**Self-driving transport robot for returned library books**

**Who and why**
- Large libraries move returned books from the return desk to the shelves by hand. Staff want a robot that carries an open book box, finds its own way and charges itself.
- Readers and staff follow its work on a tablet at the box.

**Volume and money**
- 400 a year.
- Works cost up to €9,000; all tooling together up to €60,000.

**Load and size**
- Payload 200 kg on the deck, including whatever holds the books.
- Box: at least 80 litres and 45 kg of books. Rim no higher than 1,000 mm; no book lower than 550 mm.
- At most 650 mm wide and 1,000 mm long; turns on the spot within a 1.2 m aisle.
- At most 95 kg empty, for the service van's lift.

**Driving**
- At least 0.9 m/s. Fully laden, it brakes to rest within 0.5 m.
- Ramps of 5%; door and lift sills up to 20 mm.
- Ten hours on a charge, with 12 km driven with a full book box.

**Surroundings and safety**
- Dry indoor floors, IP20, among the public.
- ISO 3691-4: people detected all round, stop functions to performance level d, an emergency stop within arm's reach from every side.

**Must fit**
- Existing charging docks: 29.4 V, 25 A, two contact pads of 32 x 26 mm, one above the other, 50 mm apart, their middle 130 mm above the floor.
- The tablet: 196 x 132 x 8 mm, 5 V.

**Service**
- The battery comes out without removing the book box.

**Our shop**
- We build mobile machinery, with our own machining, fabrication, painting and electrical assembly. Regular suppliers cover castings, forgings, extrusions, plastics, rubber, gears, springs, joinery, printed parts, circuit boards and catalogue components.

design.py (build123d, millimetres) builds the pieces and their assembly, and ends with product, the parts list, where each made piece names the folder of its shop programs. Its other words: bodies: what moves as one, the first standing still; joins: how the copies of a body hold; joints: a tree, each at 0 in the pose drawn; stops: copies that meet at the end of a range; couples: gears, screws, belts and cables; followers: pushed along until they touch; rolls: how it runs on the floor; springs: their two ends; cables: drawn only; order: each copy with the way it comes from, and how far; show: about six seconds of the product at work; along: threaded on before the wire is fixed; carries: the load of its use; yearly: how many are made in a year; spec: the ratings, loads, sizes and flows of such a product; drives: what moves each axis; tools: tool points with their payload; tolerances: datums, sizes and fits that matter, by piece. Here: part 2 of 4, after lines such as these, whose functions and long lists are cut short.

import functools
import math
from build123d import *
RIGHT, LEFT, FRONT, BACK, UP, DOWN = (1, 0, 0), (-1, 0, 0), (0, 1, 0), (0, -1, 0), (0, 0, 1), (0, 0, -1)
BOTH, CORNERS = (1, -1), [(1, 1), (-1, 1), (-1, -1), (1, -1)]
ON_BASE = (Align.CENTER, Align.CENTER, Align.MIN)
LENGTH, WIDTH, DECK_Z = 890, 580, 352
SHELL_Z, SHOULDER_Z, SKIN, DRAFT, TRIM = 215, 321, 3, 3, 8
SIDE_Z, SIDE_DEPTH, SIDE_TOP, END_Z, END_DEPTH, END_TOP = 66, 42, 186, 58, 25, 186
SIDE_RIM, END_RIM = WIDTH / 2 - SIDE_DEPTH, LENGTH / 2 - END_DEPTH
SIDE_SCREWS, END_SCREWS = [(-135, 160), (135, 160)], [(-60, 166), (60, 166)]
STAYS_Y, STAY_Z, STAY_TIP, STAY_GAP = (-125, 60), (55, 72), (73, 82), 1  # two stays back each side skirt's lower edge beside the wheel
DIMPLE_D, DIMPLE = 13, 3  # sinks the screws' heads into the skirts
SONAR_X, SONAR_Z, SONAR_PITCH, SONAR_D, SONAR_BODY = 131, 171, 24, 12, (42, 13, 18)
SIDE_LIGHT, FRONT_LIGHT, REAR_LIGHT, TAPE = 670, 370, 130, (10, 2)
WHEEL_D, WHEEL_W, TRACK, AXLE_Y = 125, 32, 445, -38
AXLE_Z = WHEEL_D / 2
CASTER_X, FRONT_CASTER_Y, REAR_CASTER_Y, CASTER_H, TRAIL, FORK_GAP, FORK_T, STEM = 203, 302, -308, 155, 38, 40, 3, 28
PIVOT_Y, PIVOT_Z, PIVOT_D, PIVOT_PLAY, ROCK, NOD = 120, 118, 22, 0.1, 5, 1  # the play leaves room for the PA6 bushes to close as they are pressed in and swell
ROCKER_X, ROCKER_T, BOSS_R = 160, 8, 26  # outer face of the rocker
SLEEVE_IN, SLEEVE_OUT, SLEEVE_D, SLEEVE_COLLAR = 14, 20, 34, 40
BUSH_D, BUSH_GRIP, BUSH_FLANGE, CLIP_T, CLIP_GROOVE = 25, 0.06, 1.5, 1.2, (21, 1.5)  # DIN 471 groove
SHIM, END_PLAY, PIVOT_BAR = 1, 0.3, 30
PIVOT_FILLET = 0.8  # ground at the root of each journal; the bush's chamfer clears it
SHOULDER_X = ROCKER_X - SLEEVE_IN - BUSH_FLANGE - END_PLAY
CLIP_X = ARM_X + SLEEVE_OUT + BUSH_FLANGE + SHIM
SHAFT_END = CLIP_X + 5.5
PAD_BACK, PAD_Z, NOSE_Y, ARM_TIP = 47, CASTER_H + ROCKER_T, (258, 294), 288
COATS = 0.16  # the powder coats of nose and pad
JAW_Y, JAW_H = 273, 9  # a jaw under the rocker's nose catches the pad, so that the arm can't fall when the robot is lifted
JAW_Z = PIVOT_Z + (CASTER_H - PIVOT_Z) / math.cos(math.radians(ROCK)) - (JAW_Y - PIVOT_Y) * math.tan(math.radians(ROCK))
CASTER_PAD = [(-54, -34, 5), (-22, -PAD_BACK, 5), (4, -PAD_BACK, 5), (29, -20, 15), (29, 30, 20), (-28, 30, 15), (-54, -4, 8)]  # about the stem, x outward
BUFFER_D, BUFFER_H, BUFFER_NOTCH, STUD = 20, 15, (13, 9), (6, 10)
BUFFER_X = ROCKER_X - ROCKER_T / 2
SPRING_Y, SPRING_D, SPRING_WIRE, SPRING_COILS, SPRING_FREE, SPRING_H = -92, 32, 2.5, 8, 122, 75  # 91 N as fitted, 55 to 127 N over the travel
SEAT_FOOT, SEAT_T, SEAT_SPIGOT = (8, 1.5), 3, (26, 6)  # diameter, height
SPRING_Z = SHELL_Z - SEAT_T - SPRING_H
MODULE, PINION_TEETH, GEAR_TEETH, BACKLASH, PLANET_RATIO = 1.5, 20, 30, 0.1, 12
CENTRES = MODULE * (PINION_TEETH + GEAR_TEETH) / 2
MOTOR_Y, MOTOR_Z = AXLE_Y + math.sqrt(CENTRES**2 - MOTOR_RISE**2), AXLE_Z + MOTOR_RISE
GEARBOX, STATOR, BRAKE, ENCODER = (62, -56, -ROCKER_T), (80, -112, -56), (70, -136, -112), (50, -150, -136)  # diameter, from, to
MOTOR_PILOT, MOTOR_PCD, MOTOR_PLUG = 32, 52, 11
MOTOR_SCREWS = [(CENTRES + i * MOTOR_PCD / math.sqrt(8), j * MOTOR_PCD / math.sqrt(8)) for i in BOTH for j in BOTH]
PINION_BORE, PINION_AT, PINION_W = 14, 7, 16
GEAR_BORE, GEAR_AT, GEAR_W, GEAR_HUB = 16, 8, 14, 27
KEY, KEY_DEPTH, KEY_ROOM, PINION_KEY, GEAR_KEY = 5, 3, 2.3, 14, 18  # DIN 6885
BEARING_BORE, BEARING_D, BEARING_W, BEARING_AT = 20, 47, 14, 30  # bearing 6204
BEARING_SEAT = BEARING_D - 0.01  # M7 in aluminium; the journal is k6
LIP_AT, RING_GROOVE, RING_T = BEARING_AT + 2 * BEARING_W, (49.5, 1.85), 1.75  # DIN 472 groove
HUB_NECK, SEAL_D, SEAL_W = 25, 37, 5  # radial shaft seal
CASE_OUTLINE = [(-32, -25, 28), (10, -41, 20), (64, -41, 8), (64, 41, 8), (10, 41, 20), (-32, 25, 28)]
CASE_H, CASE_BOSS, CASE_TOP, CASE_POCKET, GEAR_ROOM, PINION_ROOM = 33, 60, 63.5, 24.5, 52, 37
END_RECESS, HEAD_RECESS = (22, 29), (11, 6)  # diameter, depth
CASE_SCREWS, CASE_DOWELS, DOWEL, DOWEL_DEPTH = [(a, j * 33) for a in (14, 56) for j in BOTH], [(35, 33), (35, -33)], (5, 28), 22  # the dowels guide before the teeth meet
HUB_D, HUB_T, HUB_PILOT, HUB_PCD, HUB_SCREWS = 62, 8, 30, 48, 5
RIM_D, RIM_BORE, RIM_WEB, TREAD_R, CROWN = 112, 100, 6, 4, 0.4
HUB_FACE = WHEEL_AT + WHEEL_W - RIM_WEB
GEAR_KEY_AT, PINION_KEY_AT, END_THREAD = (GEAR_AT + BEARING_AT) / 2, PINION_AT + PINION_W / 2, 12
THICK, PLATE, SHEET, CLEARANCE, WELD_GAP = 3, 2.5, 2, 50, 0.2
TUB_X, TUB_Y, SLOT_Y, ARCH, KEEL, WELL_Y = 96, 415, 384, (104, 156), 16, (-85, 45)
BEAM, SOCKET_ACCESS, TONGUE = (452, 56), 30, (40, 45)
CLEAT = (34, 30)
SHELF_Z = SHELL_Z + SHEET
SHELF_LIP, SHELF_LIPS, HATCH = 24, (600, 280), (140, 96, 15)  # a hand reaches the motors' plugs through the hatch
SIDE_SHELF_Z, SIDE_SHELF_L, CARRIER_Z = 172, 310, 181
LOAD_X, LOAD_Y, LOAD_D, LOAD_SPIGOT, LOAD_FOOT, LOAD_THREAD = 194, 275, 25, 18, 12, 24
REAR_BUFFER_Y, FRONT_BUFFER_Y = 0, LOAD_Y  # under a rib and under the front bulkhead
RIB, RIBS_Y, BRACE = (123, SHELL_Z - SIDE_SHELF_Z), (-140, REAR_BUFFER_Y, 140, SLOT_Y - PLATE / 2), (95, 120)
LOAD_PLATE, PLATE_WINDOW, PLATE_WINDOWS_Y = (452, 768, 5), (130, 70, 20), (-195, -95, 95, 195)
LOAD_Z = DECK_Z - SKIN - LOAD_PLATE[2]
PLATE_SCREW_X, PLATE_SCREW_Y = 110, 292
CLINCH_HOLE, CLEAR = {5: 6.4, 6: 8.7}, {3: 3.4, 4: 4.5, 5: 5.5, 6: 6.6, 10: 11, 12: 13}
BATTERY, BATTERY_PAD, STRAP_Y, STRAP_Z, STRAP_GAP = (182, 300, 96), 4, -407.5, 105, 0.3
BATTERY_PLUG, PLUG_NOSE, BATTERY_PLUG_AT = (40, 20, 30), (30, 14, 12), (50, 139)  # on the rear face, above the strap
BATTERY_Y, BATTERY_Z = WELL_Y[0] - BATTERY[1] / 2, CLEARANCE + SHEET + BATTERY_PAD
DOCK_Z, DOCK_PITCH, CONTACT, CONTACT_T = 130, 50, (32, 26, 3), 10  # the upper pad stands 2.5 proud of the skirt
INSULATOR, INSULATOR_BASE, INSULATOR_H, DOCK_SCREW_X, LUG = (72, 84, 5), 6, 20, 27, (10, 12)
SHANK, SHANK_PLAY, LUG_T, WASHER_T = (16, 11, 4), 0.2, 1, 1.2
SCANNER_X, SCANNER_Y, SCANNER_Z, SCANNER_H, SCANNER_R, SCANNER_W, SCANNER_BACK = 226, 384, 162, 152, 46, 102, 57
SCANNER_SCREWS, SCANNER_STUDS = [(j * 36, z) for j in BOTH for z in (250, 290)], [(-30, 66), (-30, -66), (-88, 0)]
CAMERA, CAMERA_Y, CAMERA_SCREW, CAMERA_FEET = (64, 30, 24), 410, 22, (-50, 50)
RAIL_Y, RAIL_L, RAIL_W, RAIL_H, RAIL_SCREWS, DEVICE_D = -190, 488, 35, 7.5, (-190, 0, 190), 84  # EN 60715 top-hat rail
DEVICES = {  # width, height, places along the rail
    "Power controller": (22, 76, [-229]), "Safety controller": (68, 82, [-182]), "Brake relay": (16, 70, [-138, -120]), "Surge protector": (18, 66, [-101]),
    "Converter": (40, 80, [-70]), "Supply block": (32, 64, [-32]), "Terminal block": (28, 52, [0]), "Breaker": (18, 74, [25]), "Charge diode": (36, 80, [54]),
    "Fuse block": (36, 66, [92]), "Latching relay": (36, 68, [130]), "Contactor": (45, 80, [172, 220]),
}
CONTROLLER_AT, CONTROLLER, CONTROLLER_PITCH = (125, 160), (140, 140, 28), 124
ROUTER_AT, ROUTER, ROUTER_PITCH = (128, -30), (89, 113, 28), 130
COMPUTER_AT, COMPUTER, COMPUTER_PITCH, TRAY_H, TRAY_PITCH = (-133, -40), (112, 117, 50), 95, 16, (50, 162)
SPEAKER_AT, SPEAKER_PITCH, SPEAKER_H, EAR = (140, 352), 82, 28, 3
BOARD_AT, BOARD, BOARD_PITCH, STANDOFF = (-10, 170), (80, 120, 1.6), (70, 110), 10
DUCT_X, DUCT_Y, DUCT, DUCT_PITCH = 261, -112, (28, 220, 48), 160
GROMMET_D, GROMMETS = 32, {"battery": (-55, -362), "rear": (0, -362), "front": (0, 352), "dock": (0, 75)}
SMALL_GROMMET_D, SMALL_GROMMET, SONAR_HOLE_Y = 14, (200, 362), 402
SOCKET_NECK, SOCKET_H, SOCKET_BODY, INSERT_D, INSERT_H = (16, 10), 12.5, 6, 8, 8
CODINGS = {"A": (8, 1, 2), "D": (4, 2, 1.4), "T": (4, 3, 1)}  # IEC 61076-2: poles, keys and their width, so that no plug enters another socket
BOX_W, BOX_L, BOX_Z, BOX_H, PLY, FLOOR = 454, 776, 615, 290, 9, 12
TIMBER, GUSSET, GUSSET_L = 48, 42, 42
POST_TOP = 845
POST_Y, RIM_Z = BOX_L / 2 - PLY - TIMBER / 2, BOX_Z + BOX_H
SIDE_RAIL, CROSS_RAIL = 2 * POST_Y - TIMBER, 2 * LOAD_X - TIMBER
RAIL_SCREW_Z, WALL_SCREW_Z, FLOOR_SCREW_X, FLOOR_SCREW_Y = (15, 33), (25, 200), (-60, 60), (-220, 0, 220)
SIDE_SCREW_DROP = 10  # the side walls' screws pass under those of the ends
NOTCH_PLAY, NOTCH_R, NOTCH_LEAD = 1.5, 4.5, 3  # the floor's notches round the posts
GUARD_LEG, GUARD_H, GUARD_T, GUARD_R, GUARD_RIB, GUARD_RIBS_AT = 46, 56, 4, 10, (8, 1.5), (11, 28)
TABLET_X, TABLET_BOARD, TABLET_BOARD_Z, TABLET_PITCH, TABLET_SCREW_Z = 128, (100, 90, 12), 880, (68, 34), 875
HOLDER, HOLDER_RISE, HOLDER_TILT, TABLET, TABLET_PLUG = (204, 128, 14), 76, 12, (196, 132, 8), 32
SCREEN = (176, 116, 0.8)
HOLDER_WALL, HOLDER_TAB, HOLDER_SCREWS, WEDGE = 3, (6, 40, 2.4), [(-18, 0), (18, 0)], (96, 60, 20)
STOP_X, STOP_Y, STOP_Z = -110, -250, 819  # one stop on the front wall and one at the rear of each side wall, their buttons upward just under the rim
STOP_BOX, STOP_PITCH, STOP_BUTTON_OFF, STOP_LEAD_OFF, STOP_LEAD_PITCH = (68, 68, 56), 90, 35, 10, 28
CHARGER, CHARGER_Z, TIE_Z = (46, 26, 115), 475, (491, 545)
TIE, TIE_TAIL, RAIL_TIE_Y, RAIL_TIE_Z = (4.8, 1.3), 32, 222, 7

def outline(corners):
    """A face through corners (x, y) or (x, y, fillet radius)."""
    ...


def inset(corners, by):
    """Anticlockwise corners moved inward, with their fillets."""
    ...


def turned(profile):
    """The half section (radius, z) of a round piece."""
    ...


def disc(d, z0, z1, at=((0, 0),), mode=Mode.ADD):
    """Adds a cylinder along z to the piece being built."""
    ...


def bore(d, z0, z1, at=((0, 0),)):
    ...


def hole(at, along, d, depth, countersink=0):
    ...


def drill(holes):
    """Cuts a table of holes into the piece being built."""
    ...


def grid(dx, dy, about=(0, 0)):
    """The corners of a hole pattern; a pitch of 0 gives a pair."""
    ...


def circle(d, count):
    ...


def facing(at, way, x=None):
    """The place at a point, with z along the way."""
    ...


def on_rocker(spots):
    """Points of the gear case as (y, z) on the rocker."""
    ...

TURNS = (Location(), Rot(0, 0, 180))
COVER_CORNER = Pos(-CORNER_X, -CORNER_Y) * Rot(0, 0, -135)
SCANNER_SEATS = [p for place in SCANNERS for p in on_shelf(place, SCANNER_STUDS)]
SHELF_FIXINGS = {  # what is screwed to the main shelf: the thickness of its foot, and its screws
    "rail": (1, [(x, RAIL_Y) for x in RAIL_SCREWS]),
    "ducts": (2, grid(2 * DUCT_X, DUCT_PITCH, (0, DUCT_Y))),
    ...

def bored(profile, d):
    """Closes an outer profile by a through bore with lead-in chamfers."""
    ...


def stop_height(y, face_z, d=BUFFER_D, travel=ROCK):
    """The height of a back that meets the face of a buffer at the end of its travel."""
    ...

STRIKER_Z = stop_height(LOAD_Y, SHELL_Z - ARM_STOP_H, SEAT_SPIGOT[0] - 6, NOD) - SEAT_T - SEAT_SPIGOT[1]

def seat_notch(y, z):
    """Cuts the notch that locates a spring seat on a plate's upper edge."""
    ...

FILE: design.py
def make_rocker(drilled=True):
    """Drawn as seen from the right: x forward, y up. Its back passes under the side shelf's flange, and its belly over a skirt stay."""
    rear, front = stop_height(REAR_BUFFER_Y, SIDE_SHELF_Z - SHEET - BUFFER_H), stop_height(FRONT_BUFFER_Y, SHELL_Z - BUFFER_H)
    (heel, tip), tail, seat = NOSE_Y, SPRING_Y - SPRING_D / 2, SPRING_Z - SEAT_T
    belly = [(-70, 30, 32), (-12, 30, 32), (38, 84, 30), (PIVOT_Y + 20, PIVOT_Z - BOSS_R, 60), (218, JAW_Z - JAW_H, 40)]
    mouth = [(JAW_Y + 2, JAW_Z - JAW_H, 4), (JAW_Y + 2, JAW_Z, 2), (heel, JAW_Z, 4), (heel, PAD_Z + COATS, 4), (tip, PAD_Z + COATS, 3), (tip, front, 3)]
    back = [(heel - 14, front, 30), (PIVOT_Y + 40, rear, 30), (-40, rear, 20), (-62, seat, 20), (tail, seat, 2), (tail, seat - 14, 4), (-70, 105, 12)]
    with BuildPart() as rocker:
        extrude(outline(belly + mouth + back), ROCKER_T)
        bore(SLEEVE_D + 0.2, 0, ROCKER_T, [(PIVOT_Y, PIVOT_Z)])
        seat_notch(SPRING_Y, seat)
        if drilled:
            bore(MOTOR_PILOT, 0, ROCKER_T, [(MOTOR_Y, MOTOR_Z)])
            bore(CLEAR[5], 0, ROCKER_T, on_rocker(MOTOR_SCREWS))
            bore(5, 0, ROCKER_T, on_rocker(CASE_SCREWS + CASE_DOWELS))
    return rocker.part


def make_caster_arm():
    """Drawn like the rocker. Its tip stands on the caster's pad, straight under the front load post."""
    back, top, low, pad = PIVOT_Y - BOSS_R, PIVOT_Z + BOSS_R, PIVOT_Z - BOSS_R, FRONT_CASTER_Y - PAD_BACK - WELD_GAP
    shape = [(back, low, BOSS_R - 1), (PIVOT_Y + 20, low, 60), (pad, CASTER_H - 14, 4), (pad, PAD_Z), (ARM_TIP, PAD_Z), (ARM_TIP, STRIKER_Z, 2),
             (pad - 15, STRIKER_Z, 30), (PIVOT_Y + 40, top, 30), (back, top, BOSS_R - 1)]
    with BuildPart() as arm:
        extrude(outline(shape), ROCKER_T)
        bore(SLEEVE_D + 0.2, 0, ROCKER_T, [(PIVOT_Y, PIVOT_Z)])
        seat_notch(LOAD_Y, STRIKER_Z)
    return arm.part


def make_caster_pad():
    with BuildPart() as pad:
        extrude(outline(CASTER_PAD), ROCKER_T)
        bore(CLEAR[12], 0, ROCKER_T)
    return pad.part


SEAT_TOP = SEAT_T + SEAT_SPIGOT[1]
SPRING_SEAT = [(SEAT_FOOT[0] / 2 - 0.5, -SEAT_FOOT[1]), (SEAT_FOOT[0] / 2, 0.5 - SEAT_FOOT[1]), (SEAT_FOOT[0] / 2, 0), (SPRING_D / 2, 0), (SPRING_D / 2, SEAT_T),
               (SEAT_SPIGOT[0] / 2, SEAT_T), (SEAT_SPIGOT[0] / 2, SEAT_TOP - 1), (SEAT_SPIGOT[0] / 2 - 1, SEAT_TOP)]


def make_spring_seat():
    """Centres an end of a rocker's spring; on a caster arm its face meets the rubber stop."""
    with BuildPart() as seat:
        revolve(turned([(0, -SEAT_FOOT[1]), *SPRING_SEAT, (0, SEAT_TOP)]))
    return seat.part


def make_rocker_spring():
    with BuildPart() as spring:
        disc(SPRING_D, 0, SPRING_H)
        bore(SPRING_D - 2 * SPRING_WIRE, 0, SPRING_H)
    return spring.part


PIVOT_SLEEVE = [(SLEEVE_D / 2 - 0.5, -SLEEVE_IN), (SLEEVE_D / 2, 0.5 - SLEEVE_IN), (SLEEVE_D / 2, 0),
                (SLEEVE_COLLAR / 2, 0), (SLEEVE_COLLAR / 2, SLEEVE_OUT - 0.5), (SLEEVE_COLLAR / 2 - 0.5, SLEEVE_OUT)]


def make_pivot_sleeve():
    with BuildPart() as sleeve:
        revolve(bored(PIVOT_SLEEVE, BUSH_D))
    return sleeve.part


GROOVE_END = CLIP_X + CLIP_T + 0.05


def make_pivot_shaft():
    """One bar, welded through both walls of the tub. It takes the bogies' bending moments; a rocker and a caster arm slide onto each journal."""
    r, root, start = (PIVOT_D - PIVOT_PLAY) / 2, CLIP_GROOVE[0] / 2, GROOVE_END - CLIP_GROOVE[1]
    with BuildPart() as shaft:
        revolve(turned([(0, 0), (PIVOT_BAR / 2, 0), (PIVOT_BAR / 2, SHOULDER_X - 0.5), (PIVOT_BAR / 2 - 0.5, SHOULDER_X), (r, SHOULDER_X, PIVOT_FILLET),
                        (r, start), (root, start), (root, GROOVE_END), (r, GROOVE_END), (r, SHAFT_END - 1), (r - 1, SHAFT_END), (0, SHAFT_END)]))
        mirror(about=Plane.XY)
    return shaft.part


def make_gear_case():
    """z runs outward from the rocker, x from the wheel's axis to the motor's."""
    with BuildPart() as case:
        extrude(outline(CASE_OUTLINE), CASE_H)
        disc(CASE_BOSS, CASE_H, CASE_TOP)
        bore(GEAR_ROOM, 0, CASE_POCKET)
        bore(PINION_ROOM, 0, CASE_POCKET, [(CENTRES, 0)])
        bore(END_RECESS[0], 0, END_RECESS[1], [(CENTRES, 0)])
        bore(HEAD_RECESS[0], 0, HEAD_RECESS[1], MOTOR_SCREWS)
        drill([hole((0, 0, CASE_POCKET), UP, BEARING_SEAT, LIP_AT - CASE_POCKET, BEARING_D + 1)])
        bore(RING_GROOVE[0], BEARING_AT - RING_GROOVE[1], BEARING_AT)
        drill([hole((0, 0, CASE_TOP), DOWN, SEAL_D, CASE_TOP - LIP_AT, SEAL_D + 1)])
        bore(CLEAR[5], 0, CASE_H, CASE_SCREWS)
        bore(DOWEL[0], 0, DOWEL_DEPTH, CASE_DOWELS)
        bore(DOWEL[0] - 0.2, 0, DOWEL_DEPTH + 0.6, CASE_DOWELS)
    return case.part


def keyseat(d, z, length):
    """Cuts a DIN 6885 keyseat into the +x side of a shaft."""
    with BuildSketch(Plane((d / 2 - KEY_DEPTH, 0, z), UP, RIGHT)) as seat:
        SlotOverall(length, KEY)
    extrude(seat.sketch, KEY, mode=Mode.SUBTRACT)


SEAT_R, JOURNAL_R, PILOT_R = (GEAR_BORE - 0.02) / 2, (BEARING_BORE + 0.01) / 2, (HUB_PILOT - 0.05) / 2
SHAFT_TIP, SHAFT_TOP = GEAR_AT + 0.5, HUB_FACE + RIM_WEB - 1
WHEEL_SHAFT = [(SEAT_R - 0.5, SHAFT_TIP), (SEAT_R, SHAFT_TIP + 0.5), (SEAT_R, BEARING_AT + 0.5), (JOURNAL_R - 0.5, BEARING_AT + 0.5), (JOURNAL_R, BEARING_AT + 1),
               (JOURNAL_R, LIP_AT), (HUB_NECK / 2 - 0.5, LIP_AT), (HUB_NECK / 2, LIP_AT + 1), (HUB_NECK / 2, HUB_FACE - HUB_T), (HUB_D / 2, HUB_FACE - HUB_T),
               (HUB_D / 2, HUB_FACE), (PILOT_R, HUB_FACE), (PILOT_R, SHAFT_TOP - 1), (PILOT_R - 1, SHAFT_TOP)]


def make_wheel_shaft():
    with BuildPart() as shaft:
        revolve(turned([(0, SHAFT_TIP), *WHEEL_SHAFT, (0, SHAFT_TOP)]))
        bore(5, SHAFT_TIP, SHAFT_TIP + END_THREAD)
        bore(4.2, SHAFT_TIP, SHAFT_TIP + END_THREAD + 3)
        bore(6, HUB_FACE - HUB_T, HUB_FACE, circle(HUB_PCD, HUB_SCREWS))
        keyseat(GEAR_BORE, GEAR_KEY_AT, GEAR_KEY)
    return shaft.part


def involute_gear(teeth):
    """A 20 degree spur gear with a tooth on +x."""
    pitch = MODULE * teeth / 2
    base, tip, root = pitch * math.cos(math.radians(20)), pitch + MODULE, pitch - 1.25 * MODULE

    def point(k, side, r):
        roll = [math.acos(min(base / x, 1)) for x in (pitch, r)]
        half = (math.pi * MODULE / 2 - BACKLASH) / (2 * pitch) + (math.tan(roll[0]) - roll[0]) - (math.tan(roll[1]) - roll[1])
        return Vector(r, 0).rotate(Axis.Z, 360 * k / teeth + side * math.degrees(half))

    edges = []
    for k in range(teeth):
        for side in BOTH:
            edges.append(Edge.make_line(point(k, side, root), point(k, side, base)))
            edges.append(Edge.make_spline([point(k, side, base + (tip - base) * (n / 5) ** 1.5) for n in range(6)]))
        edges.append(Edge.make_three_point_arc(point(k, -1, tip), point(k, 0, tip), point(k, 1, tip)))
        edges.append(Edge.make_three_point_arc(point(k, 1, root), point(k + 0.5, 0, root), point(k + 1, -1, root)))
    return Face(Wire(edges))


def gear(teeth, width, length, d):
    with BuildPart() as wheel:
        extrude(involute_gear(teeth), width, dir=UP)
        if length > width:
            disc(GEAR_HUB, width, length)
        drill([hole((0, 0, 0), UP, d, length, d + 1), hole((0, 0, length), DOWN, d, 1, d + 1)])
        Box(d / 2 + KEY_ROOM, KEY, length, align=(Align.MIN, Align.CENTER, Align.MIN), mode=Mode.SUBTRACT)
    return wheel.part


def make_pinion():
    return gear(PINION_TEETH, PINION_W, PINION_W, PINION_BORE)


def make_wheel_gear():
    return gear(GEAR_TEETH, GEAR_W, BEARING_AT - GEAR_AT, GEAR_BORE)


RIM_SINKS = [hole((*p, WHEEL_W), DOWN, CLEAR[6], RIM_WEB, 13.44) for p in circle(HUB_PCD, HUB_SCREWS)]  # ISO 10642: the wheel's face is smooth


def make_wheel_rim():
    with BuildPart() as rim:
        disc(RIM_D, 0, WHEEL_W)
        bore(RIM_BORE, 0, WHEEL_W - RIM_WEB)
        drill([hole((0, 0, WHEEL_W - RIM_WEB), UP, HUB_PILOT, RIM_WEB, HUB_PILOT + 1)])
        drill(RIM_SINKS)
    return rim.part


def make_tread():
    with BuildPart() as tread:
        revolve(turned([(RIM_D / 2, 0), (AXLE_Z - CROWN, 0, TREAD_R), (AXLE_Z, WHEEL_W / 2), (AXLE_Z - CROWN, WHEEL_W, TREAD_R), (RIM_D / 2, WHEEL_W)]))
    return tread.part


# Stand and book box

def post_holes(hand):
    """A post's outer faces look toward +y and toward hand * x."""
    half, inward = TIMBER / 2, (-hand, 0, 0)
    holes = [hole((0, half, z), BACK, CLEAR[5], TIMBER, 10) for z in RAIL_SCREW_Z]
    holes += [hole((hand * half, 0, TIMBER + z), inward, CLEAR[5], TIMBER, 10) for z in RAIL_SCREW_Z]
    holes += [hole((0, half, BOX_Z - DECK_Z + z), BACK, 2.6, 23) for z in WALL_SCREW_Z]
    return holes + [hole((hand * half, 0, BOX_Z - DECK_Z + z - SIDE_SCREW_DROP), inward, 2.6, 23) for z in WALL_SCREW_Z]


def make_post(hand):
    with BuildPart() as post:
        Box(TIMBER, TIMBER, POST_TOP - DECK_Z, align=ON_BASE)
        fillet(post.edges().filter_by(Axis.Z), 3)
        drill(post_holes(hand))
    return post.part


def rail_holes(length):
    holes = [hole((0, j * length / 2, z), (0, -j, 0), 3.5, 34) for j in BOTH for z in RAIL_SCREW_Z]
    if length == SIDE_RAIL:
        holes += [hole((0, j * LOAD_Y, TIMBER), DOWN, CLEAR[10], TIMBER) for j in BOTH]
        holes.append(hole((TIMBER / 2, RAIL_TIE_Y, RAIL_TIE_Z), LEFT, CLEAR[5], TIMBER))  # for a cable tie
    return holes


def make_rail(length):
    with BuildPart() as rail:
        Box(TIMBER, length, TIMBER, align=ON_BASE)
        fillet(rail.edges().filter_by(Axis.Y), 3)
        drill(rail_holes(length))
    return rail.part


GUSSET_SECTION = [(0, 0), (GUSSET, 0), (GUSSET, 2), (2, GUSSET), (0, GUSSET)]


def make_gusset():
    with BuildPart() as gusset:
        extrude(outline(GUSSET_SECTION), GUSSET_L / 2, both=True)
    return gusset.part


TABLET_SCREWS = grid(*TABLET_PITCH, (TABLET_X, TABLET_SCREW_Z))
END_WALL_SCREWS = {4: [(i * LOAD_X, z) for i in BOTH for z in WALL_SCREW_Z], 3: [(x, FLOOR / 2) for x in FLOOR_SCREW_X]}
SIDE_WALL_SCREWS = {4: [(j * POST_Y, z - SIDE_SCREW_DROP) for j in BOTH for z in WALL_SCREW_Z], 3: [(y, FLOOR / 2) for y in FLOOR_SCREW_Y]}
TABLET_SINKS = [hole((-x, z - BOX_Z, 0), UP, CLEAR[4], PLY, 8) for x, z in TABLET_SCREWS]
FRONT_STOP_HOLES = grid(STOP_PITCH, 0, (-STOP_X, STOP_Z - BOX_Z))


def wall(width, screws):
    """A wall of the box: x along it, y up, its outer face on top."""
    with BuildPart() as board:
        Box(width, BOX_H, PLY, align=(Align.CENTER, Align.MIN, Align.MIN))
        drill([hole((*p, PLY), DOWN, CLEAR[d], PLY, 2 * d) for d, spots in screws.items() for p in spots])
    return board.part


def make_box_side(hand):
    """The right side has hand 1, the left side -1; each has a stop at its rear."""
    with BuildPart() as side:
        add(wall(BOX_L - 2 * PLY, SIDE_WALL_SCREWS))
        bore(CLEAR[5], 0, PLY, grid(STOP_PITCH, 0, (hand * STOP_Y, STOP_Z - BOX_Z)))
    return side.part


def make_box_back():
    return wall(BOX_W, END_WALL_SCREWS)


def make_box_front():
    with BuildPart() as front:
        add(make_box_back())
        drill(TABLET_SINKS)
        bore(CLEAR[5], 0, PLY, FRONT_STOP_HOLES)
    return front.part


FLOOR_PILOTS = [hole((x, j * (BOX_L / 2 - PLY), FLOOR / 2), (0, -j, 0), 2, 18) for j in BOTH for x in FLOOR_SCREW_X]
FLOOR_PILOTS += [hole((i * (BOX_W / 2 - PLY), y, FLOOR / 2), (-i, 0, 0), 2, 18) for i in BOTH for y in FLOOR_SCREW_Y]


def make_box_floor():
    """Drawn underside up. Its notches are chamfered there, to find the posts."""
    with BuildPart() as floor:
        with BuildSketch():
            Rectangle(BOX_W - 2 * PLY, BOX_L - 2 * PLY)
            with GridLocations(BOX_W - 2 * PLY, BOX_L - 2 * PLY, 2, 2):
                RectangleRounded(2 * (TIMBER + NOTCH_PLAY), 2 * (TIMBER + NOTCH_PLAY), NOTCH_R, mode=Mode.SUBTRACT)
        extrude(amount=FLOOR)
        chamfer([e for e in floor.edges().group_by(Axis.Z)[-1] if e.length < TIMBER], NOTCH_LEAD)
        drill(FLOOR_PILOTS)
    return floor.part


BOARD_SCREWS = grid(*TABLET_PITCH, (0, TABLET_SCREW_Z - TABLET_BOARD_Z))


def make_tablet_board():
    with BuildPart() as board:
        Box(*TABLET_BOARD, align=ON_BASE)
        bore(CLEAR[4], 0, TABLET_BOARD[2], BOARD_SCREWS)
    return board.part


WEDGE_SECTION = [(0, WEDGE[1] / 2), (0, -WEDGE[1] / 2), *[(WEDGE[2] + j * WEDGE[1] / 2 * math.tan(math.radians(HOLDER_TILT)), -j * WEDGE[1] / 2) for j in BOTH]]
HOLDER_SEAT = Pos(0, WEDGE[2], 0) * Rot(HOLDER_TILT, 0, 0) * facing((0, 0, 0), FRONT, LEFT)
WEDGE_PILOTS = [hole((x, 0, z), FRONT, 2.6, 14.5) for x, z in grid(*TABLET_PITCH)]
WEDGE_PILOTS += [hole((HOLDER_SEAT * Pos(*p)).position, tuple(-Plane(HOLDER_SEAT).z_dir), 2.6, 14.5) for p in HOLDER_SCREWS]


def make_tablet_wedge():
    """Tilts the holder; the origin lies on the board, amid its screws."""
    with BuildPart() as wedge:
        extrude(Plane.YZ * outline(WEDGE_SECTION), WEDGE[0] / 2, both=True)
        drill(WEDGE_PILOTS)
    return wedge.part


HOLDER_FOOT, TAB_Z = HOLDER_RISE - HOLDER[1], HOLDER[2] - HOLDER_TAB[2]
TAB_X = HOLDER[0] / 2 - HOLDER_WALL + 0.4 - HOLDER_TAB[0] / 2


def holder_body():
    with BuildPart() as body:
        with BuildSketch():
            with Locations((0, HOLDER_FOOT)):
                RectangleRounded(*HOLDER[:2], 6, align=(Align.CENTER, Align.MIN))
        extrude(amount=HOLDER[2], taper=-1)
        fillet(body.edges().group_by(Axis.Z)[0], 2)
    return body.part


def tab_windows():
    """The openings through which the mould forms the tabs' undersides."""
    with BuildPart() as windows:
        with BuildSketch(Plane.XY.offset(TAB_Z)):
            with GridLocations(2 * TAB_X, 0, 2, 1):
                Rectangle(*HOLDER_TAB[:2])
        extrude(amount=-TAB_Z, taper=-1)
    return windows.part


def make_tablet_holder():
    """A tray, open toward +y, in which the tablet slides down under two tabs."""
    with BuildPart() as holder:
        add(holder_body())
        with BuildSketch(Plane.XY.offset(HOLDER_WALL)):
            with Locations((0, HOLDER_FOOT + HOLDER_WALL)):
                RectangleRounded(HOLDER[0] - 2 * HOLDER_WALL, HOLDER[1] + 10, 3, align=(Align.CENTER, Align.MIN))
        room = extrude(amount=HOLDER[2], taper=-1, mode=Mode.PRIVATE)
        add(room.fillet(1, room.edges().group_by(Axis.Z)[0]), mode=Mode.SUBTRACT)
        with BuildSketch(Plane.XY.offset(HOLDER_WALL + 1.2)):
            with Locations((HOLDER[0] / 2, HOLDER_RISE - TABLET_PLUG)):
                Rectangle(14, 14)
        extrude(amount=HOLDER[2], taper=-3, mode=Mode.SUBTRACT)
        with Locations((TAB_X, 0, TAB_Z), (-TAB_X, 0, TAB_Z)):
            Box(*HOLDER_TAB, align=ON_BASE)
        add(tab_windows(), mode=Mode.SUBTRACT)
        drill([hole((*p, HOLDER_WALL), DOWN, CLEAR[4], HOLDER_WALL, 8) for p in HOLDER_SCREWS])
    return holder.part


GUARD_SLOT = [(0, 0), (-GUARD_LEG, 0), (-GUARD_LEG, -PLY), (-PLY, -PLY), (-PLY, -GUARD_LEG), (0, -GUARD_LEG)]


def make_corner_guard():
    """Straddles the rim; the origin is the top outer corner of the box, whose walls run toward -x and -y."""
    t, leg, inner, low, r = GUARD_T, -GUARD_LEG, -PLY - GUARD_T, GUARD_T - GUARD_H, GUARD_RIB[0] / 2
    with BuildPart() as guard:
        extrude(Pos(0, 0, t) * outline([(t, t, 7), (leg, t, 3), (leg, inner, 3), (inner, inner, 2), (inner, leg, 3), (t, leg, 3)]), -GUARD_H)
        fillet(guard.edges().group_by(Axis.Z)[-1], 2.5)
        with BuildSketch(Plane.XZ, Plane.YZ):
            with Locations((leg, low)):
                Rectangle(2 * GUARD_R - 2, 2 * GUARD_R - 2)
            with Locations((leg + GUARD_R - 0.2, low + GUARD_R - 0.2)):
                Circle(GUARD_R, mode=Mode.SUBTRACT)
        extrude(amount=t - inner, both=True, mode=Mode.SUBTRACT)  # the legs' round lower corners
        rib = revolve(turned([(0, low), (r, low), (r, 0, r - 0.5), (0, 0)]), mode=Mode.PRIVATE)
        with Locations(*[(-along, t + GUARD_RIB[1] - r)[::k] for along in GUARD_RIBS_AT for k in BOTH]):
            add(rib)
        extrude(outline(GUARD_SLOT), -GUARD_H, mode=Mode.SUBTRACT)
    return guard.part


# Standard parts

HEADS = {  # diameter or width across flats, height, key
    "cap": {5: (8.5, 5, 4), 6: (10, 6, 5)}, "button": {3: (5.7, 1.65, 2), 5: (9.5, 2.75, 3)},
    "countersunk": {5: (11.2, 3.1, 3), 6: (13.44, 3.72, 4)}, "hexagon": {8: (13, 5.3, 0), 10: (16, 6.4, 0)},
}


def hexagon(flats, z0, z1, mode=Mode.ADD):
    extrude(Pos(0, 0, z0) * outline(circle(flats / math.cos(math.pi / 6), 6)), z1 - z0, mode=mode)


def make_screw(kind, d, length):
    across, high, key = HEADS[kind][d]
    with BuildPart() as screw:
        disc(d, -length, 0)
        if kind == "cap":
            disc(across, 0, high)
        elif kind == "button":
            revolve(turned([(0, 0), (across / 2, 0), (across / 2, high * 0.2), (across * 0.3, high, d * 0.3), (0, high)]))
        elif kind == "countersunk":
            revolve(turned([(0, -high), (d / 2, -high), (across / 2, 0), (0, 0)]))
        else:
            hexagon(across, 0, high)
        if key:
            top = 0 if kind == "countersunk" else high
            hexagon(key, top - 0.55 * high, top, Mode.SUBTRACT)
    return screw.part


def make_wood_screw(d, length):
    with BuildPart() as screw:
        revolve(turned([(0, -length), (0.15, -length), (d / 2, 1.2 * d - length), (d / 2, -d / 2), (d, 0), (0, 0)]))
        with PolarLocations(0, 2, angular_range=180):
            Box(d, d / 5, d * 0.8, mode=Mode.SUBTRACT)
    return screw.part


def make_tapping_screw():
    with BuildPart() as screw:
        revolve(turned([(0, -9.5), (0.5, -9.5), (1.75, -7), (1.75, 0), (3.5, 0), (3.5, 2.6, 1.5), (0, 2.6)]))
    return screw.part


def make_nut(d, flats, height, collar=0):
    with BuildPart() as nut:
        hexagon(flats, 0, height)
        if collar:
            disc(flats * 0.9, height, height + collar)
        bore(d, 0, height + collar)
    return nut.part


def make_ring(inner, outer, height):
    """A washer, bearing ring, sleeve or standoff; without a bore, a pin or a magnet."""
    with BuildPart() as ring:
        disc(outer, 0, height)
        if inner:
            bore(inner, 0, height)
    return ring.part


def make_circlip(inner, outer, height):
    with BuildPart() as clip:
        add(make_ring(inner, outer, height))
        Box(outer, outer / 8, height, align=(Align.MIN, Align.CENTER, Align.MIN), mode=Mode.SUBTRACT)
    return clip.part


def make_clinch_nut(d, outer, height):
    with BuildPart() as nut:
        disc(outer, 0, height)
        disc(CLINCH_HOLE[d], -0.9, 0)
        bore(d, -0.9, height)
    return nut.part


def make_key(length):
    with BuildPart() as key:
        with BuildSketch(Plane((0, 0, 0), UP, RIGHT)):
            SlotOverall(length, KEY)
        extrude(amount=KEY)
    return key.part


def make_pivot_bush():
    with BuildPart() as bush:
        disc(BUSH_D + 7, 0, BUSH_FLANGE)
        disc(BUSH_D + BUSH_GRIP, -15, 0)
        drill([hole((0, 0, BUSH_FLANGE), DOWN, PIVOT_D + 0.04, 15 + BUSH_FLANGE, PIVOT_D + 1.5)])
    return bush.part


def make_buffer(d, height):
    with BuildPart() as buffer:
        disc(d, -height, 0)
        disc(STUD[0], 0, STUD[1])
    return buffer.part


def make_shaft_seal():
    """Its lip looks toward z = 0."""
    r, outer = HUB_NECK / 2, SEAL_D / 2
    with BuildPart() as seal:
        revolve(turned([(r + 1, 0.3), (r + 2.5, 0.3), (r + 2.5, 3), (outer - 1.5, 3), (outer - 1.5, 0), (outer, 0), (outer, SEAL_W), (r + 1, SEAL_W), (r - 0.2, 1.5)]))
    return seal.part


def make_hatch_trim():
    with BuildPart() as trim:
        for grow, z, high in ((2, -2, 2), (0, 0, SHEET), (2, SHEET, 2)):
            with BuildSketch(Plane.XY.offset(z)):
                RectangleRounded(HATCH[0] + 2 * grow, HATCH[1] + 2 * grow, HATCH[2] + grow)
                RectangleRounded(HATCH[0] - 4, HATCH[1] - 4, HATCH[2] - 2, mode=Mode.SUBTRACT)
            extrude(amount=high)
    return trim.part


def make_grommet(d, t=SHEET):
    r = d / 2
    with BuildPart() as grommet:
        revolve(turned([(r - 3, -2, 1), (r - 0.5, -2), (r + 1, 0), (r, 0), (r, t), (r + 2, t), (r + 2, t + 2, 1), (r - 3, t + 2, 1)]))
    return grommet.part


def make_access_plug():
    r = SOCKET_ACCESS / 2
    with BuildPart() as plug:
        revolve(turned([(0, -2), (r - 0.5, -2), (r + 1, 0), (r, 0), (r, SHEET), (r + 2, SHEET), (r + 2, SHEET + 2, 1), (0, SHEET + 2)]))
    return plug.part


# Bought casters: the swivel's axis is z, the floor z = 0

def make_caster_race():
    with BuildPart() as race:
        revolve(turned([(0, CASTER_H - 15), (14, CASTER_H - 15), (14, CASTER_H - 8), (33, CASTER_H - 8), (33, CASTER_H, 5), (0, CASTER_H)]))
        disc(12, CASTER_H, CASTER_H + STEM)
    return race.part


def make_caster_fork():
    crown = CASTER_H - 19
    leg = [(26, crown + 4), (-26, crown + 4), (-TRAIL - 22, AXLE_Z - 14, 12), (-TRAIL + 8, AXLE_Z - 14, 12)]
    with BuildPart() as fork:
        revolve(turned([(0, crown), (35, crown), (35, CASTER_H - 8.05, 4), (0, CASTER_H - 8.05)]))
        for x in (FORK_GAP / 2, -FORK_GAP / 2 - FORK_T):
            extrude(Plane.YZ.offset(x) * outline(leg), FORK_T)
        bore(28.1, CASTER_H - 15.05, CASTER_H)
        drill([hole((-FORK_GAP, -TRAIL, AXLE_Z), RIGHT, 8.2, 2 * FORK_GAP)])
    return fork.part


def make_caster_wheel():
    w, hub = WHEEL_W / 2, FORK_GAP / 2 - 0.5
    with BuildPart() as wheel:
        revolve(turned([(7.55, 0), (AXLE_Z, 0), (AXLE_Z, w, 8), (48, w, 2), (45, 6, 3), (20, 6, 3), (17, hub, 2), (7.55, hub)]))
        mirror(about=Plane.XY)
    return wheel.part


# The bought gearmotor, on the pinion's axis

def make_gearbox_housing():
    d, back, face = GEARBOX
    with BuildPart() as housing:
        disc(d, back, face)
        disc(MOTOR_PILOT - 0.04, face, face + 4)
        bore(46, back + 4, face - 16)
        bore(17.1, back, face + 4)
        bore(5, face - 10, face, [(x - CENTRES, y) for x, y in MOTOR_SCREWS])
    return housing.part


OUTPUT_TIP = PINION_AT + PINION_W - 0.5

def make_planet_carrier():
    back, face = GEARBOX[1:]
    with BuildPart() as carrier:
        disc(44, back + 12, face - 16.1)
        disc(17, back + 12, PINION_AT)
        disc(PINION_BORE - 0.02, PINION_AT, OUTPUT_TIP)
        bore(10.2, back + 12, back + 22)
        bore(5, OUTPUT_TIP - END_THREAD, OUTPUT_TIP)
        keyseat(PINION_BORE, PINION_KEY_AT, PINION_KEY)
    return carrier.part


def motor_plug(d, across, back, face):
    """Adds a keyed round plug on the +x side of a section of the motor."""
    with Locations(facing((across / 2 - 2, 0, (back + face) / 2), RIGHT)):
        Cylinder(d / 2, MOTOR_PLUG + 2, align=ON_BASE)


def make_motor_stator():
    d, back, face = STATOR
    with BuildPart() as stator:
        disc(d, back, face)
        chamfer(stator.edges().filter_by(GeomType.CIRCLE), 2)
        motor_plug(16, *STATOR)
        bore(45, back + 5, face - 5)
        bore(10.1, back, face)
    return stator.part


def make_motor_rotor():
    """With its shaft, which runs from the encoder to the sun gear."""
    with BuildPart() as rotor:
        disc(44, STATOR[1] + 5.1, STATOR[2] - 5.1)
        disc(10, ENCODER[1] + 4, GEARBOX[1] + 21)
    return rotor.part


def make_motor_brake():
    with BuildPart() as brake:
        disc(*BRAKE)
        motor_plug(10, *BRAKE)
        bore(10.2, *BRAKE[1:])
    return brake.part


def make_motor_encoder():
    with BuildPart() as encoder:
        disc(*ENCODER)
        motor_plug(10, *ENCODER)
        bore(10.2, ENCODER[1] + 3, ENCODER[2])
    return encoder.part


# Bought sensors and electrics

def make_scanner():
    """Hangs upside down and looks along +x; the conical window lies in the scan slot."""
    r, y = SCANNER_R, SCANNER_W / 2
    with BuildPart() as scanner:
        with BuildSketch(Plane.XY.offset(SHELL_Z)):
            Circle(r)
            Polygon((-SCANNER_BACK, -y), (-20, -y), (0, -r), (0, r), (-20, y), (-SCANNER_BACK, y), align=None)
        extrude(amount=SCANNER_Z + SCANNER_H - SHELL_Z)
        chamfer(scanner.edges().group_by(Axis.Z)[-1], 7)
        revolve(turned([(0, SCANNER_Z), (r, SCANNER_Z, 6), (r, SCANNER_Z + 20), (r - 10, SCANNER_Z + 22), (r - 2, SHELL_Z), (0, SHELL_Z)]))
        drill([hole((-SCANNER_BACK, y, z), RIGHT, 5, 9) for y, z in SCANNER_SCREWS])
        sockets("Scanner", scanner.part)
    return scanner.part


def make_depth_camera():
    with BuildPart() as camera:
        with BuildSketch():
            RectangleRounded(*CAMERA[:2], 8)
        extrude(amount=CAMERA[2])
        bore(9, CAMERA[2] - 1, CAMERA[2], [(-15, 0), (0, 0), (15, 0)])
        bore(3, 0, 5, grid(2 * CAMERA_SCREW, 0))
    return camera.part


def make_sonar():
    with BuildPart() as sonar:
        Box(*SONAR_BODY, align=(Align.CENTER, Align.CENTER, Align.MAX))
        disc(SONAR_D, 0, SKIN + 1, grid(SONAR_PITCH, 0))
        bore(SONAR_D - 3, SKIN, SKIN + 1, grid(SONAR_PITCH, 0))
        with Locations((0, 0, -SONAR_BODY[2])):
            Box(12, 6, 8)  # keyed plug
    return sonar.part


def make_led_tape(length):
    with BuildPart() as tape:
        with Locations((0, 8, 0)):
            Box(length, *TAPE, align=ON_BASE)
            with GridLocations(length - 8, 0, 2, 1):
                Box(8, TAPE[0], 3.8, align=ON_BASE)  # keyed sockets
    return tape.part


def keyed_nose(grip=0):
    """The section of the battery plug's nose, with one corner cut off."""
    x, y = PLUG_NOSE[0] / 2, (PLUG_NOSE[1] + grip) / 2
    return outline([(-x, -y), (x, -y), (x, y - 4), (x - 4, y), (-x, y)])


def make_battery():
    rear = -BATTERY[1] / 2
    with BuildPart() as battery:
        Box(*BATTERY, align=ON_BASE)
        fillet(battery.edges().filter_by(Axis.Y), 4)
        extrude(facing((BATTERY_PLUG_AT[0], rear, BATTERY_PLUG_AT[1] - BATTERY_Z), BACK, RIGHT) * keyed_nose(), -PLUG_NOSE[2], mode=Mode.SUBTRACT)
        with Locations((-25, rear, BATTERY[2] - 16)):
            Box(100, 30, 16, mode=Mode.SUBTRACT)  # grip
    return battery.part


def make_battery_plug():
    with BuildPart() as plug:
        Box(*BATTERY_PLUG, align=ON_BASE)
        fillet(plug.edges().filter_by(Axis.Z), 4)
        extrude(keyed_nose(grip=0.05), -PLUG_NOSE[2])  # its contact springs grip in the socket
    return plug.part


def make_din_rail():
    with BuildPart() as rail:
        half = [(0, 0), (13.5, 0), (13.5, RAIL_H - 1), (RAIL_W / 2, RAIL_H - 1), (RAIL_W / 2, RAIL_H), (12.5, RAIL_H), (12.5, 1), (0, 1)]
        extrude(Plane.YZ * outline(half), RAIL_L / 2, both=True)
        mirror(about=Plane.XZ)
        bore(CLEAR[5], 0, 1, [(x, 0) for x in RAIL_SCREWS])
    return rail.part


def sockets(piece, box):
    """Adds a keyed socket to a unit wherever a lead ends on its case."""
    inward = PLACES[piece][0].inverse()
    for cable in CABLES:
        for (_, spot, heading), sign in ((cable["through"][0], 1), (cable["through"][-1], -1)):
            seat, r = inward * facing(spot, Vector(heading) * sign), cable["d"] / 2 + 2
            if box.is_inside(seat.position, 0.01):
                with BuildSketch(Plane(seat.position, UP, Plane(seat).z_dir)) as collar:
                    RectangleRounded(2 * r + 2, 2 * r + 2, 1)
                    Polygon((-r, -r), (r, -r), (r, r - 2), (r - 2, r), (-r, r), align=None, mode=Mode.SUBTRACT)
                extrude(collar.sketch, 5)


def make_device(name):
    """A unit that clips on the rail, whose top is z = 0; its terminals look along y."""
    (width, height, _), y, lip = DEVICES[name], DEVICE_D / 2, RAIL_W / 2
    half = [(0, 0), (lip, 0), (lip, -1), (lip - 0.6, -1), (lip, -4), (lip + 1.5, -4), (lip + 1.5, 12), (lip + 3, 12), (lip + 3, -4), (y, -4),
            (y, height - 5), (22.5, height - 5), (22.5, height), (0, height)]
    with BuildPart() as device:
        extrude(Plane.YZ * outline(half), width / 2, both=True)
        with Locations((0, y - 9, height - 5)), GridLocations(*((8, 0, 4) if name == "Supply block" else (12, 0, width // 12)), 1):
            Hole(3, 4)  # terminal screws
        mirror(about=Plane.XZ)
        if name in ("Breaker", "Latching relay"):
            with Locations((0, 6, height)):
                Box(width - 6, 6, 14)  # toggle
        if name == "Fuse block":
            with Locations((0, 0, height)), GridLocations(8, 0, 4, 1):
                Box(5, 19, 12)  # blade fuses
    return device.part


def make_motor_controller():
    with BuildPart() as controller:
        Box(*CONTROLLER[:2], EAR, align=ON_BASE)
        sockets("Motor controller", Box(CONTROLLER_PITCH - 16, *CONTROLLER[1:], align=ON_BASE))
        with Locations((0, 15, CONTROLLER[2])), GridLocations(9, 0, 11, 1):
            Box(6, CONTROLLER[1], 14, mode=Mode.SUBTRACT)  # cooling fins
        bore(CLEAR[5], 0, EAR, grid(CONTROLLER_PITCH, CONTROLLER_PITCH))
    return controller.part


def make_router():
    with BuildPart() as router:
        Box(*ROUTER, align=ON_BASE)
        fillet(router.edges().filter_by(Axis.Z), 5)
        sockets("Router", router.part)
        Box(24, ROUTER_PITCH + 16, EAR, align=ON_BASE)
        disc(9, ROUTER[2], ROUTER[2] + 80, grid(0, 80, (32, 0)))  # antennas
        bore(CLEAR[5], 0, EAR, grid(0, ROUTER_PITCH))
    return router.part


def make_computer():
    with BuildPart() as computer:
        Box(*COMPUTER, align=ON_BASE)
        fillet(computer.edges().filter_by(Axis.Z), 10)
        sockets("Computer", computer.part)
        with Locations((0, 0, 32)), GridLocations(COMPUTER[0], 8, 2, 10):
            Box(4, 4, 20, mode=Mode.SUBTRACT)  # vents
        bore(3, 0, 6, grid(COMPUTER_PITCH, 0))
    return computer.part


def make_speaker():
    with BuildPart() as speaker:
        with BuildSketch():
            SlotOverall(SPEAKER_PITCH + 14, 14, rotation=90)
        extrude(amount=EAR)
        revolve(turned([(0, 0), (33, 0), (33, EAR), (18, 16), (18, SPEAKER_H), (0, SPEAKER_H)]))
        Cone(28, 10, 10, align=ON_BASE, mode=Mode.SUBTRACT)
        bore(CLEAR[5], 0, EAR, grid(0, SPEAKER_PITCH))
    return speaker.part


def make_cable_duct():
    with BuildPart() as duct:
        Box(*DUCT, align=ON_BASE)
        with Locations((0, 0, 2)):
            Box(DUCT[0] - 3, *DUCT[1:], align=ON_BASE, mode=Mode.SUBTRACT)
        with Locations((0, 0, 12)), GridLocations(0, 20, 1, 10):
            Box(DUCT[0], 8, DUCT[2], align=ON_BASE, mode=Mode.SUBTRACT)
        bore(CLEAR[5], 0, 2, grid(0, DUCT_PITCH))
    return duct.part


def make_panel_part(d, depth, kind):
    """A button, selector or socket: its bezel stands on z = 0, its threaded neck passes the panel."""
    with BuildPart() as part:
        disc(d + 4, 0, 3)
        disc(d, -12, 0)
        disc(d - 2, -depth, 0)
        if kind == "button":
            disc(d - 2, 3, 4.5)
        elif kind == "selector":
            Box(5, d - 2, 16, align=ON_BASE)
        else:
            bore(4, -10, 3, circle(10, 3))
    return part.part


def make_disconnect_switch():
    """Its body lies behind the panel, whose face is z = 0."""
    with BuildPart() as switch:
        with Locations((0, 0, -40)):
            Box(42, 42, 40 - THICK, align=ON_BASE)
        fillet(switch.edges().filter_by(Axis.Z), 6)
        disc(22, -THICK, 9)
        Box(7, 20, 25, align=ON_BASE)
    return switch.part


def make_ring_lug():
    with BuildPart() as lug:
        with BuildSketch():
            Circle(5.5)
            with Locations((LUG[0] / 2, 0)):
                SlotCenterToCenter(LUG[0], 7)
        extrude(amount=LUG_T)
        disc(6, LUG_T, LUG[1], [(LUG[0], 0)])
        bore(5.3, 0, LUG_T)
    return lug.part


def make_foam(size):
    with BuildPart() as foam:
        Box(*size, align=ON_BASE)
    return foam.part


def coding_keys(coding, z0, z1, play, mode):
    """The keys of an M12 plug, or their ways in a socket's insert."""
    _, keys, width = CODINGS[coding]
    with Locations((0, 0, z0)), PolarLocations(INSERT_D / 2, keys, 22.5):
        Box(1.4 + play, width + play, z1 - z0, align=ON_BASE, mode=mode)


def make_deck_socket(coding):
    """Comes through its bracket from below with its lead on, and is held by a nut."""
    floor = SOCKET_H - INSERT_H - 1.5
    with BuildPart() as socket:
        hexagon(19, -SOCKET_BODY, 0)
        disc(SOCKET_NECK[0], 0, SOCKET_NECK[1])
        disc(SOCKET_NECK[0] - 2, 0, SOCKET_H)
        bore(12, floor, SOCKET_H)
        disc(INSERT_D, floor, floor + INSERT_H)
        coding_keys(coding, floor, SOCKET_H, 0.2, Mode.SUBTRACT)
        bore(1, floor, SOCKET_H, circle(5, CODINGS[coding][0]))
    return socket.part


def make_deck_plug(coding):
    with BuildPart() as plug:
        revolve(turned([(0, -INSERT_H), (6, -INSERT_H), (6, 0), (10, 0), (10, 14), (8, 15), (8, 36), (4, 48), (0, 48)]))
        bore(INSERT_D + 0.2, -INSERT_H, 0)
        coding_keys(coding, -INSERT_H, 0, 0, Mode.ADD)
    return plug.part


def make_stop_box():
    """Its back is z = 0; the mushroom button stands on its +y face."""
    with BuildPart() as box:
        Box(*STOP_BOX, align=(Align.CENTER, Align.CENTER, Align.MAX))
        fillet(box.edges().filter_by(Axis.Y), 5)
        Box(STOP_PITCH + 16, 24, EAR, align=(Align.CENTER, Align.CENTER, Align.MAX))
        bore(CLEAR[5], -EAR, 0, grid(STOP_PITCH, 0))
    return box.part


def make_stop_button():
    with BuildPart() as button:
        revolve(turned([(0, 0), (14, 0), (14, 16), (20, 18), (20, 30, 7), (0, 32)]))
    return button.part


def make_charger():
    with BuildPart() as charger:
        Box(*CHARGER, align=(Align.CENTER, Align.MAX, Align.MIN))
        fillet(charger.edges().filter_by(Axis.Y), 5)
    return charger.part


def tie_loop(corners, head, tail=0):
    """A cable tie drawn tight round anticlockwise corners."""
    with BuildPart() as tie:
        extrude(outline(inset(corners, -TIE[1])), TIE[0])
        extrude(outline(corners), TIE[0], mode=Mode.SUBTRACT)
        with Locations(head):
            Box(8, 5, TIE[0], align=ON_BASE)
            if tail:
                Box(tail, TIE[1], TIE[0], align=(Align.MIN, Align.CENTER, Align.MIN))
    return tie.part


def make_cable_tie():
    """Round a post and the charger behind it."""
    x, y = TIMBER / 2, -TIMBER / 2 - CHARGER[1]
    return tie_loop([(-x, y, 1), (x, y, 1), (x, x, 3), (-x, x, 3)], (x - 6, y - 3), TIE_TAIL)


def make_rail_tie():
    """Through the left rail and over its top, beside the plugs; y is up."""
    x, low = TIMBER / 2, RAIL_TIE_Z + TIE[1] / 2
    return tie_loop([(-x, low, 0.5), (x, low, 0.5), (x, TIMBER, 3), (-x, TIMBER, 3)], (x - 8, TIMBER + 3))


def make_cable_clip(d, off):
    with BuildPart() as clip:
        Box(19, 19, 1.5, align=ON_BASE)
        Box(d + 4.5, 10, off + d / 2 + 1.25, align=ON_BASE)
        drill([hole((0, -5, off), FRONT, d + 0.1, 10)])
        with Locations((0, 0, off)):
            Box(0.75 * d, 10, d, align=ON_BASE, mode=Mode.SUBTRACT)
    return clip.part


def make_tablet():
    with BuildPart() as tablet:
        Box(*TABLET, align=(Align.CENTER, Align.MIN, Align.MIN))
        fillet(tablet.edges().filter_by(Axis.Z), 6)
        fillet(tablet.edges().group_by(Axis.Z)[0], 2)
        add(make_tablet_screen(), mode=Mode.SUBTRACT)
    return tablet.part


def make_tablet_screen():
    with BuildPart() as screen:
        with Locations((0, TABLET[1] / 2, TABLET[2] - SCREEN[2])):
            Box(*SCREEN, align=ON_BASE)
    return screen.part


# Where each copy stands

PLACES = {}


def put(piece, *places):
    """Notes the places of further copies of a piece, and gives their names."""
    known = PLACES.setdefault(piece, [])
    known += places
    return [f"{piece}-{k + 1}" for k in range(len(known) - len(places), len(known))]


def one(piece, place=Location()):
    return put(piece, place)[0]


def spread(place, spots, z=0):
    return [place * Pos(x, y, z) for x, y in spots]


def copies(piece, shape):
    return [place * shape for place in PLACES[piece]]


def way(place, local=UP):
    """A direction of a place, in the robot's frame."""
    return tuple(round(v, 6) for v in (place * Pos(local)).position - place.position)


def step(names, source=None, travel=40, **more):
    """A step of the order of assembly."""
    return {"put": [names] if isinstance(names, str) else list(names), **({"from": source, "travel": travel} if source else {}), **more}


def group(name, steps, source=None, travel=40, **more):
    """Steps that are done aside, and the step that brings their result in."""
    return [{"group": name, "steps": steps}, step("@" + name, source, travel, **more)]


def join(names, other, kind):
    JOINS.extend([name, other, kind] for name in ([names] if isinstance(names, str) else names))


def clinched(sheet, thickness, seats, grip, screw="Button screw M5x8"):
    """Screws through a grip into clinch nuts behind a sheet; the seats lie on its near face."""
    nuts = put("Clinch nut M5", *[seat * Pos(0, 0, -thickness) * FLIP for seat in seats])
    join(nuts, sheet, "press")
    return step(nuts, way(seats[0], DOWN), 12), put(screw, *[seat * Pos(0, 0, grip) for seat in seats])


FLIP, HERE = Rot(180, 0, 0), Location()
SIDES = {"right": 1, "left": -1}
JOINS, JOINTS, STOPS, SPRINGS, FOLLOWERS, COUPLES, DRIVES, WHEELS, SWIVELS, BODIES = [], [], [], [], [], [], [], [], {}, {"frame": []}

# The sheets get their clinch nuts; the frame is slotted together and tacked in a jig, and only then MIG stitch-welded and coated.
SHELF = Pos(0, 0, SHELF_Z)
tub, shelf = one("Tub"), one("Main shelf", Pos(0, 0, SHELL_Z))
beam = one("Rear beam", Pos(0, REAR_CASTER_Y, CASTER_H))
doublers = put("Beam doubler", *spread(HERE, grid(2 * CASTER_X, 0, (0, REAR_CASTER_Y)), CASTER_H + PLATE))
DOCK = facing((0, TUB_Y, 0), FRONT, LEFT)
dock_plate = one("Dock plate", DOCK)
well_walls = put("Well wall", *[facing((0, y, 0), FRONT, LEFT) for y in WELL_Y])
side_shelves, carriers, bulkheads = put("Side shelf", *TURNS), put("End carrier", *TURNS), put("Bulkhead", *TURNS)
pivot_shaft = one("Pivot shaft", facing((0, PIVOT_Y, PIVOT_Z), RIGHT))
load_posts = put("Load post", *spread(SHELF, grid(2 * LOAD_X, 2 * LOAD_Y)))
cleats = [put("Cleat", *[turn * facing((i * TUB_X, LOAD_Y - PLATE + i * PLATE / 2, SHELL_Z - CLEAT[1]), (0, -i, 0), (i, 0, 0)) for i in BOTH]) for turn in TURNS]
stays = [put("Skirt stay", *[facing((0, y + i * THICK / 2, 0), (0, -i, 0), (i, 0, 0)) for y in STAYS_Y]) for i in BOTH]
upper_seats = put("Spring seat", *[Pos(i * BUFFER_X, SPRING_Y, SHELL_Z) * FLIP for i in BOTH])
finger_hood = one("Finger hood", COVER_CORNER * Pos(0, 0, SHELF_Z))
join([*well_walls, beam, dock_plate, pivot_shaft, *side_shelves, *carriers, shelf, *cleats[0], *cleats[1], *stays[0], *stays[1]], tub, "weld")
join([beam, *load_posts, *bulkheads, *upper_seats, finger_hood], shelf, "weld")
join(doublers, beam, "weld")
ribs = [put("Rib", *[turn * facing((TUB_X, y + PLATE / 2, SIDE_SHELF_Z), BACK, RIGHT) for y in RIBS_Y]) for turn in TURNS]
braces = put("Brace", *[facing((x, LOAD_Y + PLATE / 2, SHELF_Z), RIGHT, FRONT) for x in (TUB_X - PLATE, -TUB_X)])
join([*ribs[0], *ribs[1], *braces], shelf, "weld")
join(braces, bulkheads[0], "weld")
for k in range(2):
    join(load_posts[k::2] + cleats[k], bulkheads[k], "weld")
    join(cleats[k], shelf, "weld")
    join(ribs[k], tub, "weld")
    join(ribs[k][:-1], side_shelves[k], "weld")
    join(ribs[k][-1], carriers[k], "weld")

SIDE_SKIRTS = [turn * facing((SIDE_RIM, 0, 0), RIGHT, FRONT) for turn in TURNS]
END_SKIRTS = [turn * facing((0, END_RIM, 0), FRONT, LEFT) for turn in TURNS]
INSULATOR_PLACE = DOCK * Pos(0, DOCK_Z, PLATE)
fixings = {name: clinched(shelf, SHEET, spread(SHELF, spots), grip) for name, (grip, spots) in SHELF_FIXINGS.items()}
fixings["dock"] = clinched(dock_plate, PLATE, spread(INSULATOR_PLACE, grid(2 * DOCK_SCREW_X, 0)), INSULATOR_BASE, "Button screw M5x12")
for k, turn in enumerate(TURNS):
    fixings["side", k] = clinched(side_shelves[k], SHEET, spread(SIDE_SKIRTS[k], SIDE_SCREWS, SIDE_DEPTH - DIMPLE - SKIN), SKIN)
    fixings["end", k] = clinched(carriers[k], THICK, spread(END_SKIRTS[k], END_SCREWS, END_DEPTH - DIMPLE - SKIN), SKIN)
    fixings["plate", k] = clinched(bulkheads[k], PLATE, spread(turn, grid(2 * PLATE_SCREW_X, 0, (0, PLATE_SCREW_Y)), LOAD_Z), LOAD_PLATE[2], "Countersunk screw M5x10")
screws = {name: names for name, (_, names) in fixings.items()}
buffer_seats = [Pos(i * BUFFER_X, y, z) for i in BOTH for y, z in ((REAR_BUFFER_Y, SIDE_SHELF_Z), (FRONT_BUFFER_Y, SHELF_Z))]
buffer_nuts = put("Clinch nut M6", *buffer_seats)
buffers = put("Buffer", *[seat * Pos(0, 0, -SHEET) for seat in buffer_seats])
arm_stops = put("Arm stop", *spread(HERE, grid(2 * LOAD_X, 0, (0, LOAD_Y)), SHELL_Z))
for nut, sheet in zip(buffer_nuts, (side_shelves[0], shelf, side_shelves[1], shelf)):
    join(nut, sheet, "press")
standoffs = put("Standoff", *spread(HERE, grid(*BOARD_PITCH, BOARD_AT), SHELL_Z))
studs = put("Levelling stud", *spread(HERE, SCANNER_SEATS, SHELL_Z))
join(standoffs + studs, shelf, "press")
grommets = put("Grommet", *spread(HERE, GROMMETS.values(), SHELL_Z)) + put("Small grommet", *[turn * Pos(*SMALL_GROMMET, SHELL_Z) for turn in TURNS])
for turn in TURNS:
    grommets += put("Carrier grommet", *spread(turn, grid(2 * SONAR_X, 0, (0, SONAR_HOLE_Y)), CARRIER_Z - THICK))
nuts = {name: pressing for name, (pressing, _) in fixings.items()}
ORDER = [step(tub), step(well_walls, UP, 180), *group("rear beam", [step(beam), step(doublers, UP, 70)], UP, 180),
         step(pivot_shaft, RIGHT, 350), *group("dock plate", [step(dock_plate), nuts["dock"]], FRONT),
         *group("main shelf", [step(shelf), step(finger_hood, UP), step(upper_seats, DOWN), *(nuts[name] for name in SHELF_FIXINGS), step(buffer_nuts[1::2], UP), step(standoffs + studs, DOWN)], UP)]
for k, turn in enumerate(TURNS):
    ORDER += group(f"end carrier {k + 1}", [step(carriers[k]), nuts["end", k]], way(turn, FRONT), 70)
    ORDER.append(step(ribs[k] + stays[k], way(turn, RIGHT), 200))
    ORDER += group(f"side shelf {k + 1}", [step(side_shelves[k]), nuts["side", k], step(buffer_nuts[2 * k], UP)], path=[(0, 0, -10), way(turn, (200, 0, 0))])
    ORDER += [*group(f"bulkhead {k + 1}", [step(bulkheads[k]), nuts["plate", k]], UP, 140), step(load_posts[k::2], UP), step(cleats[k], DOWN, 170)]
ORDER += [step(braces, FRONT, 40), step(grommets, UP, 10), step(one("Hatch trim", Pos(0, MOTOR_Y, SHELL_Z)), UP, 10), step(buffers + arm_stops, DOWN, 170)]
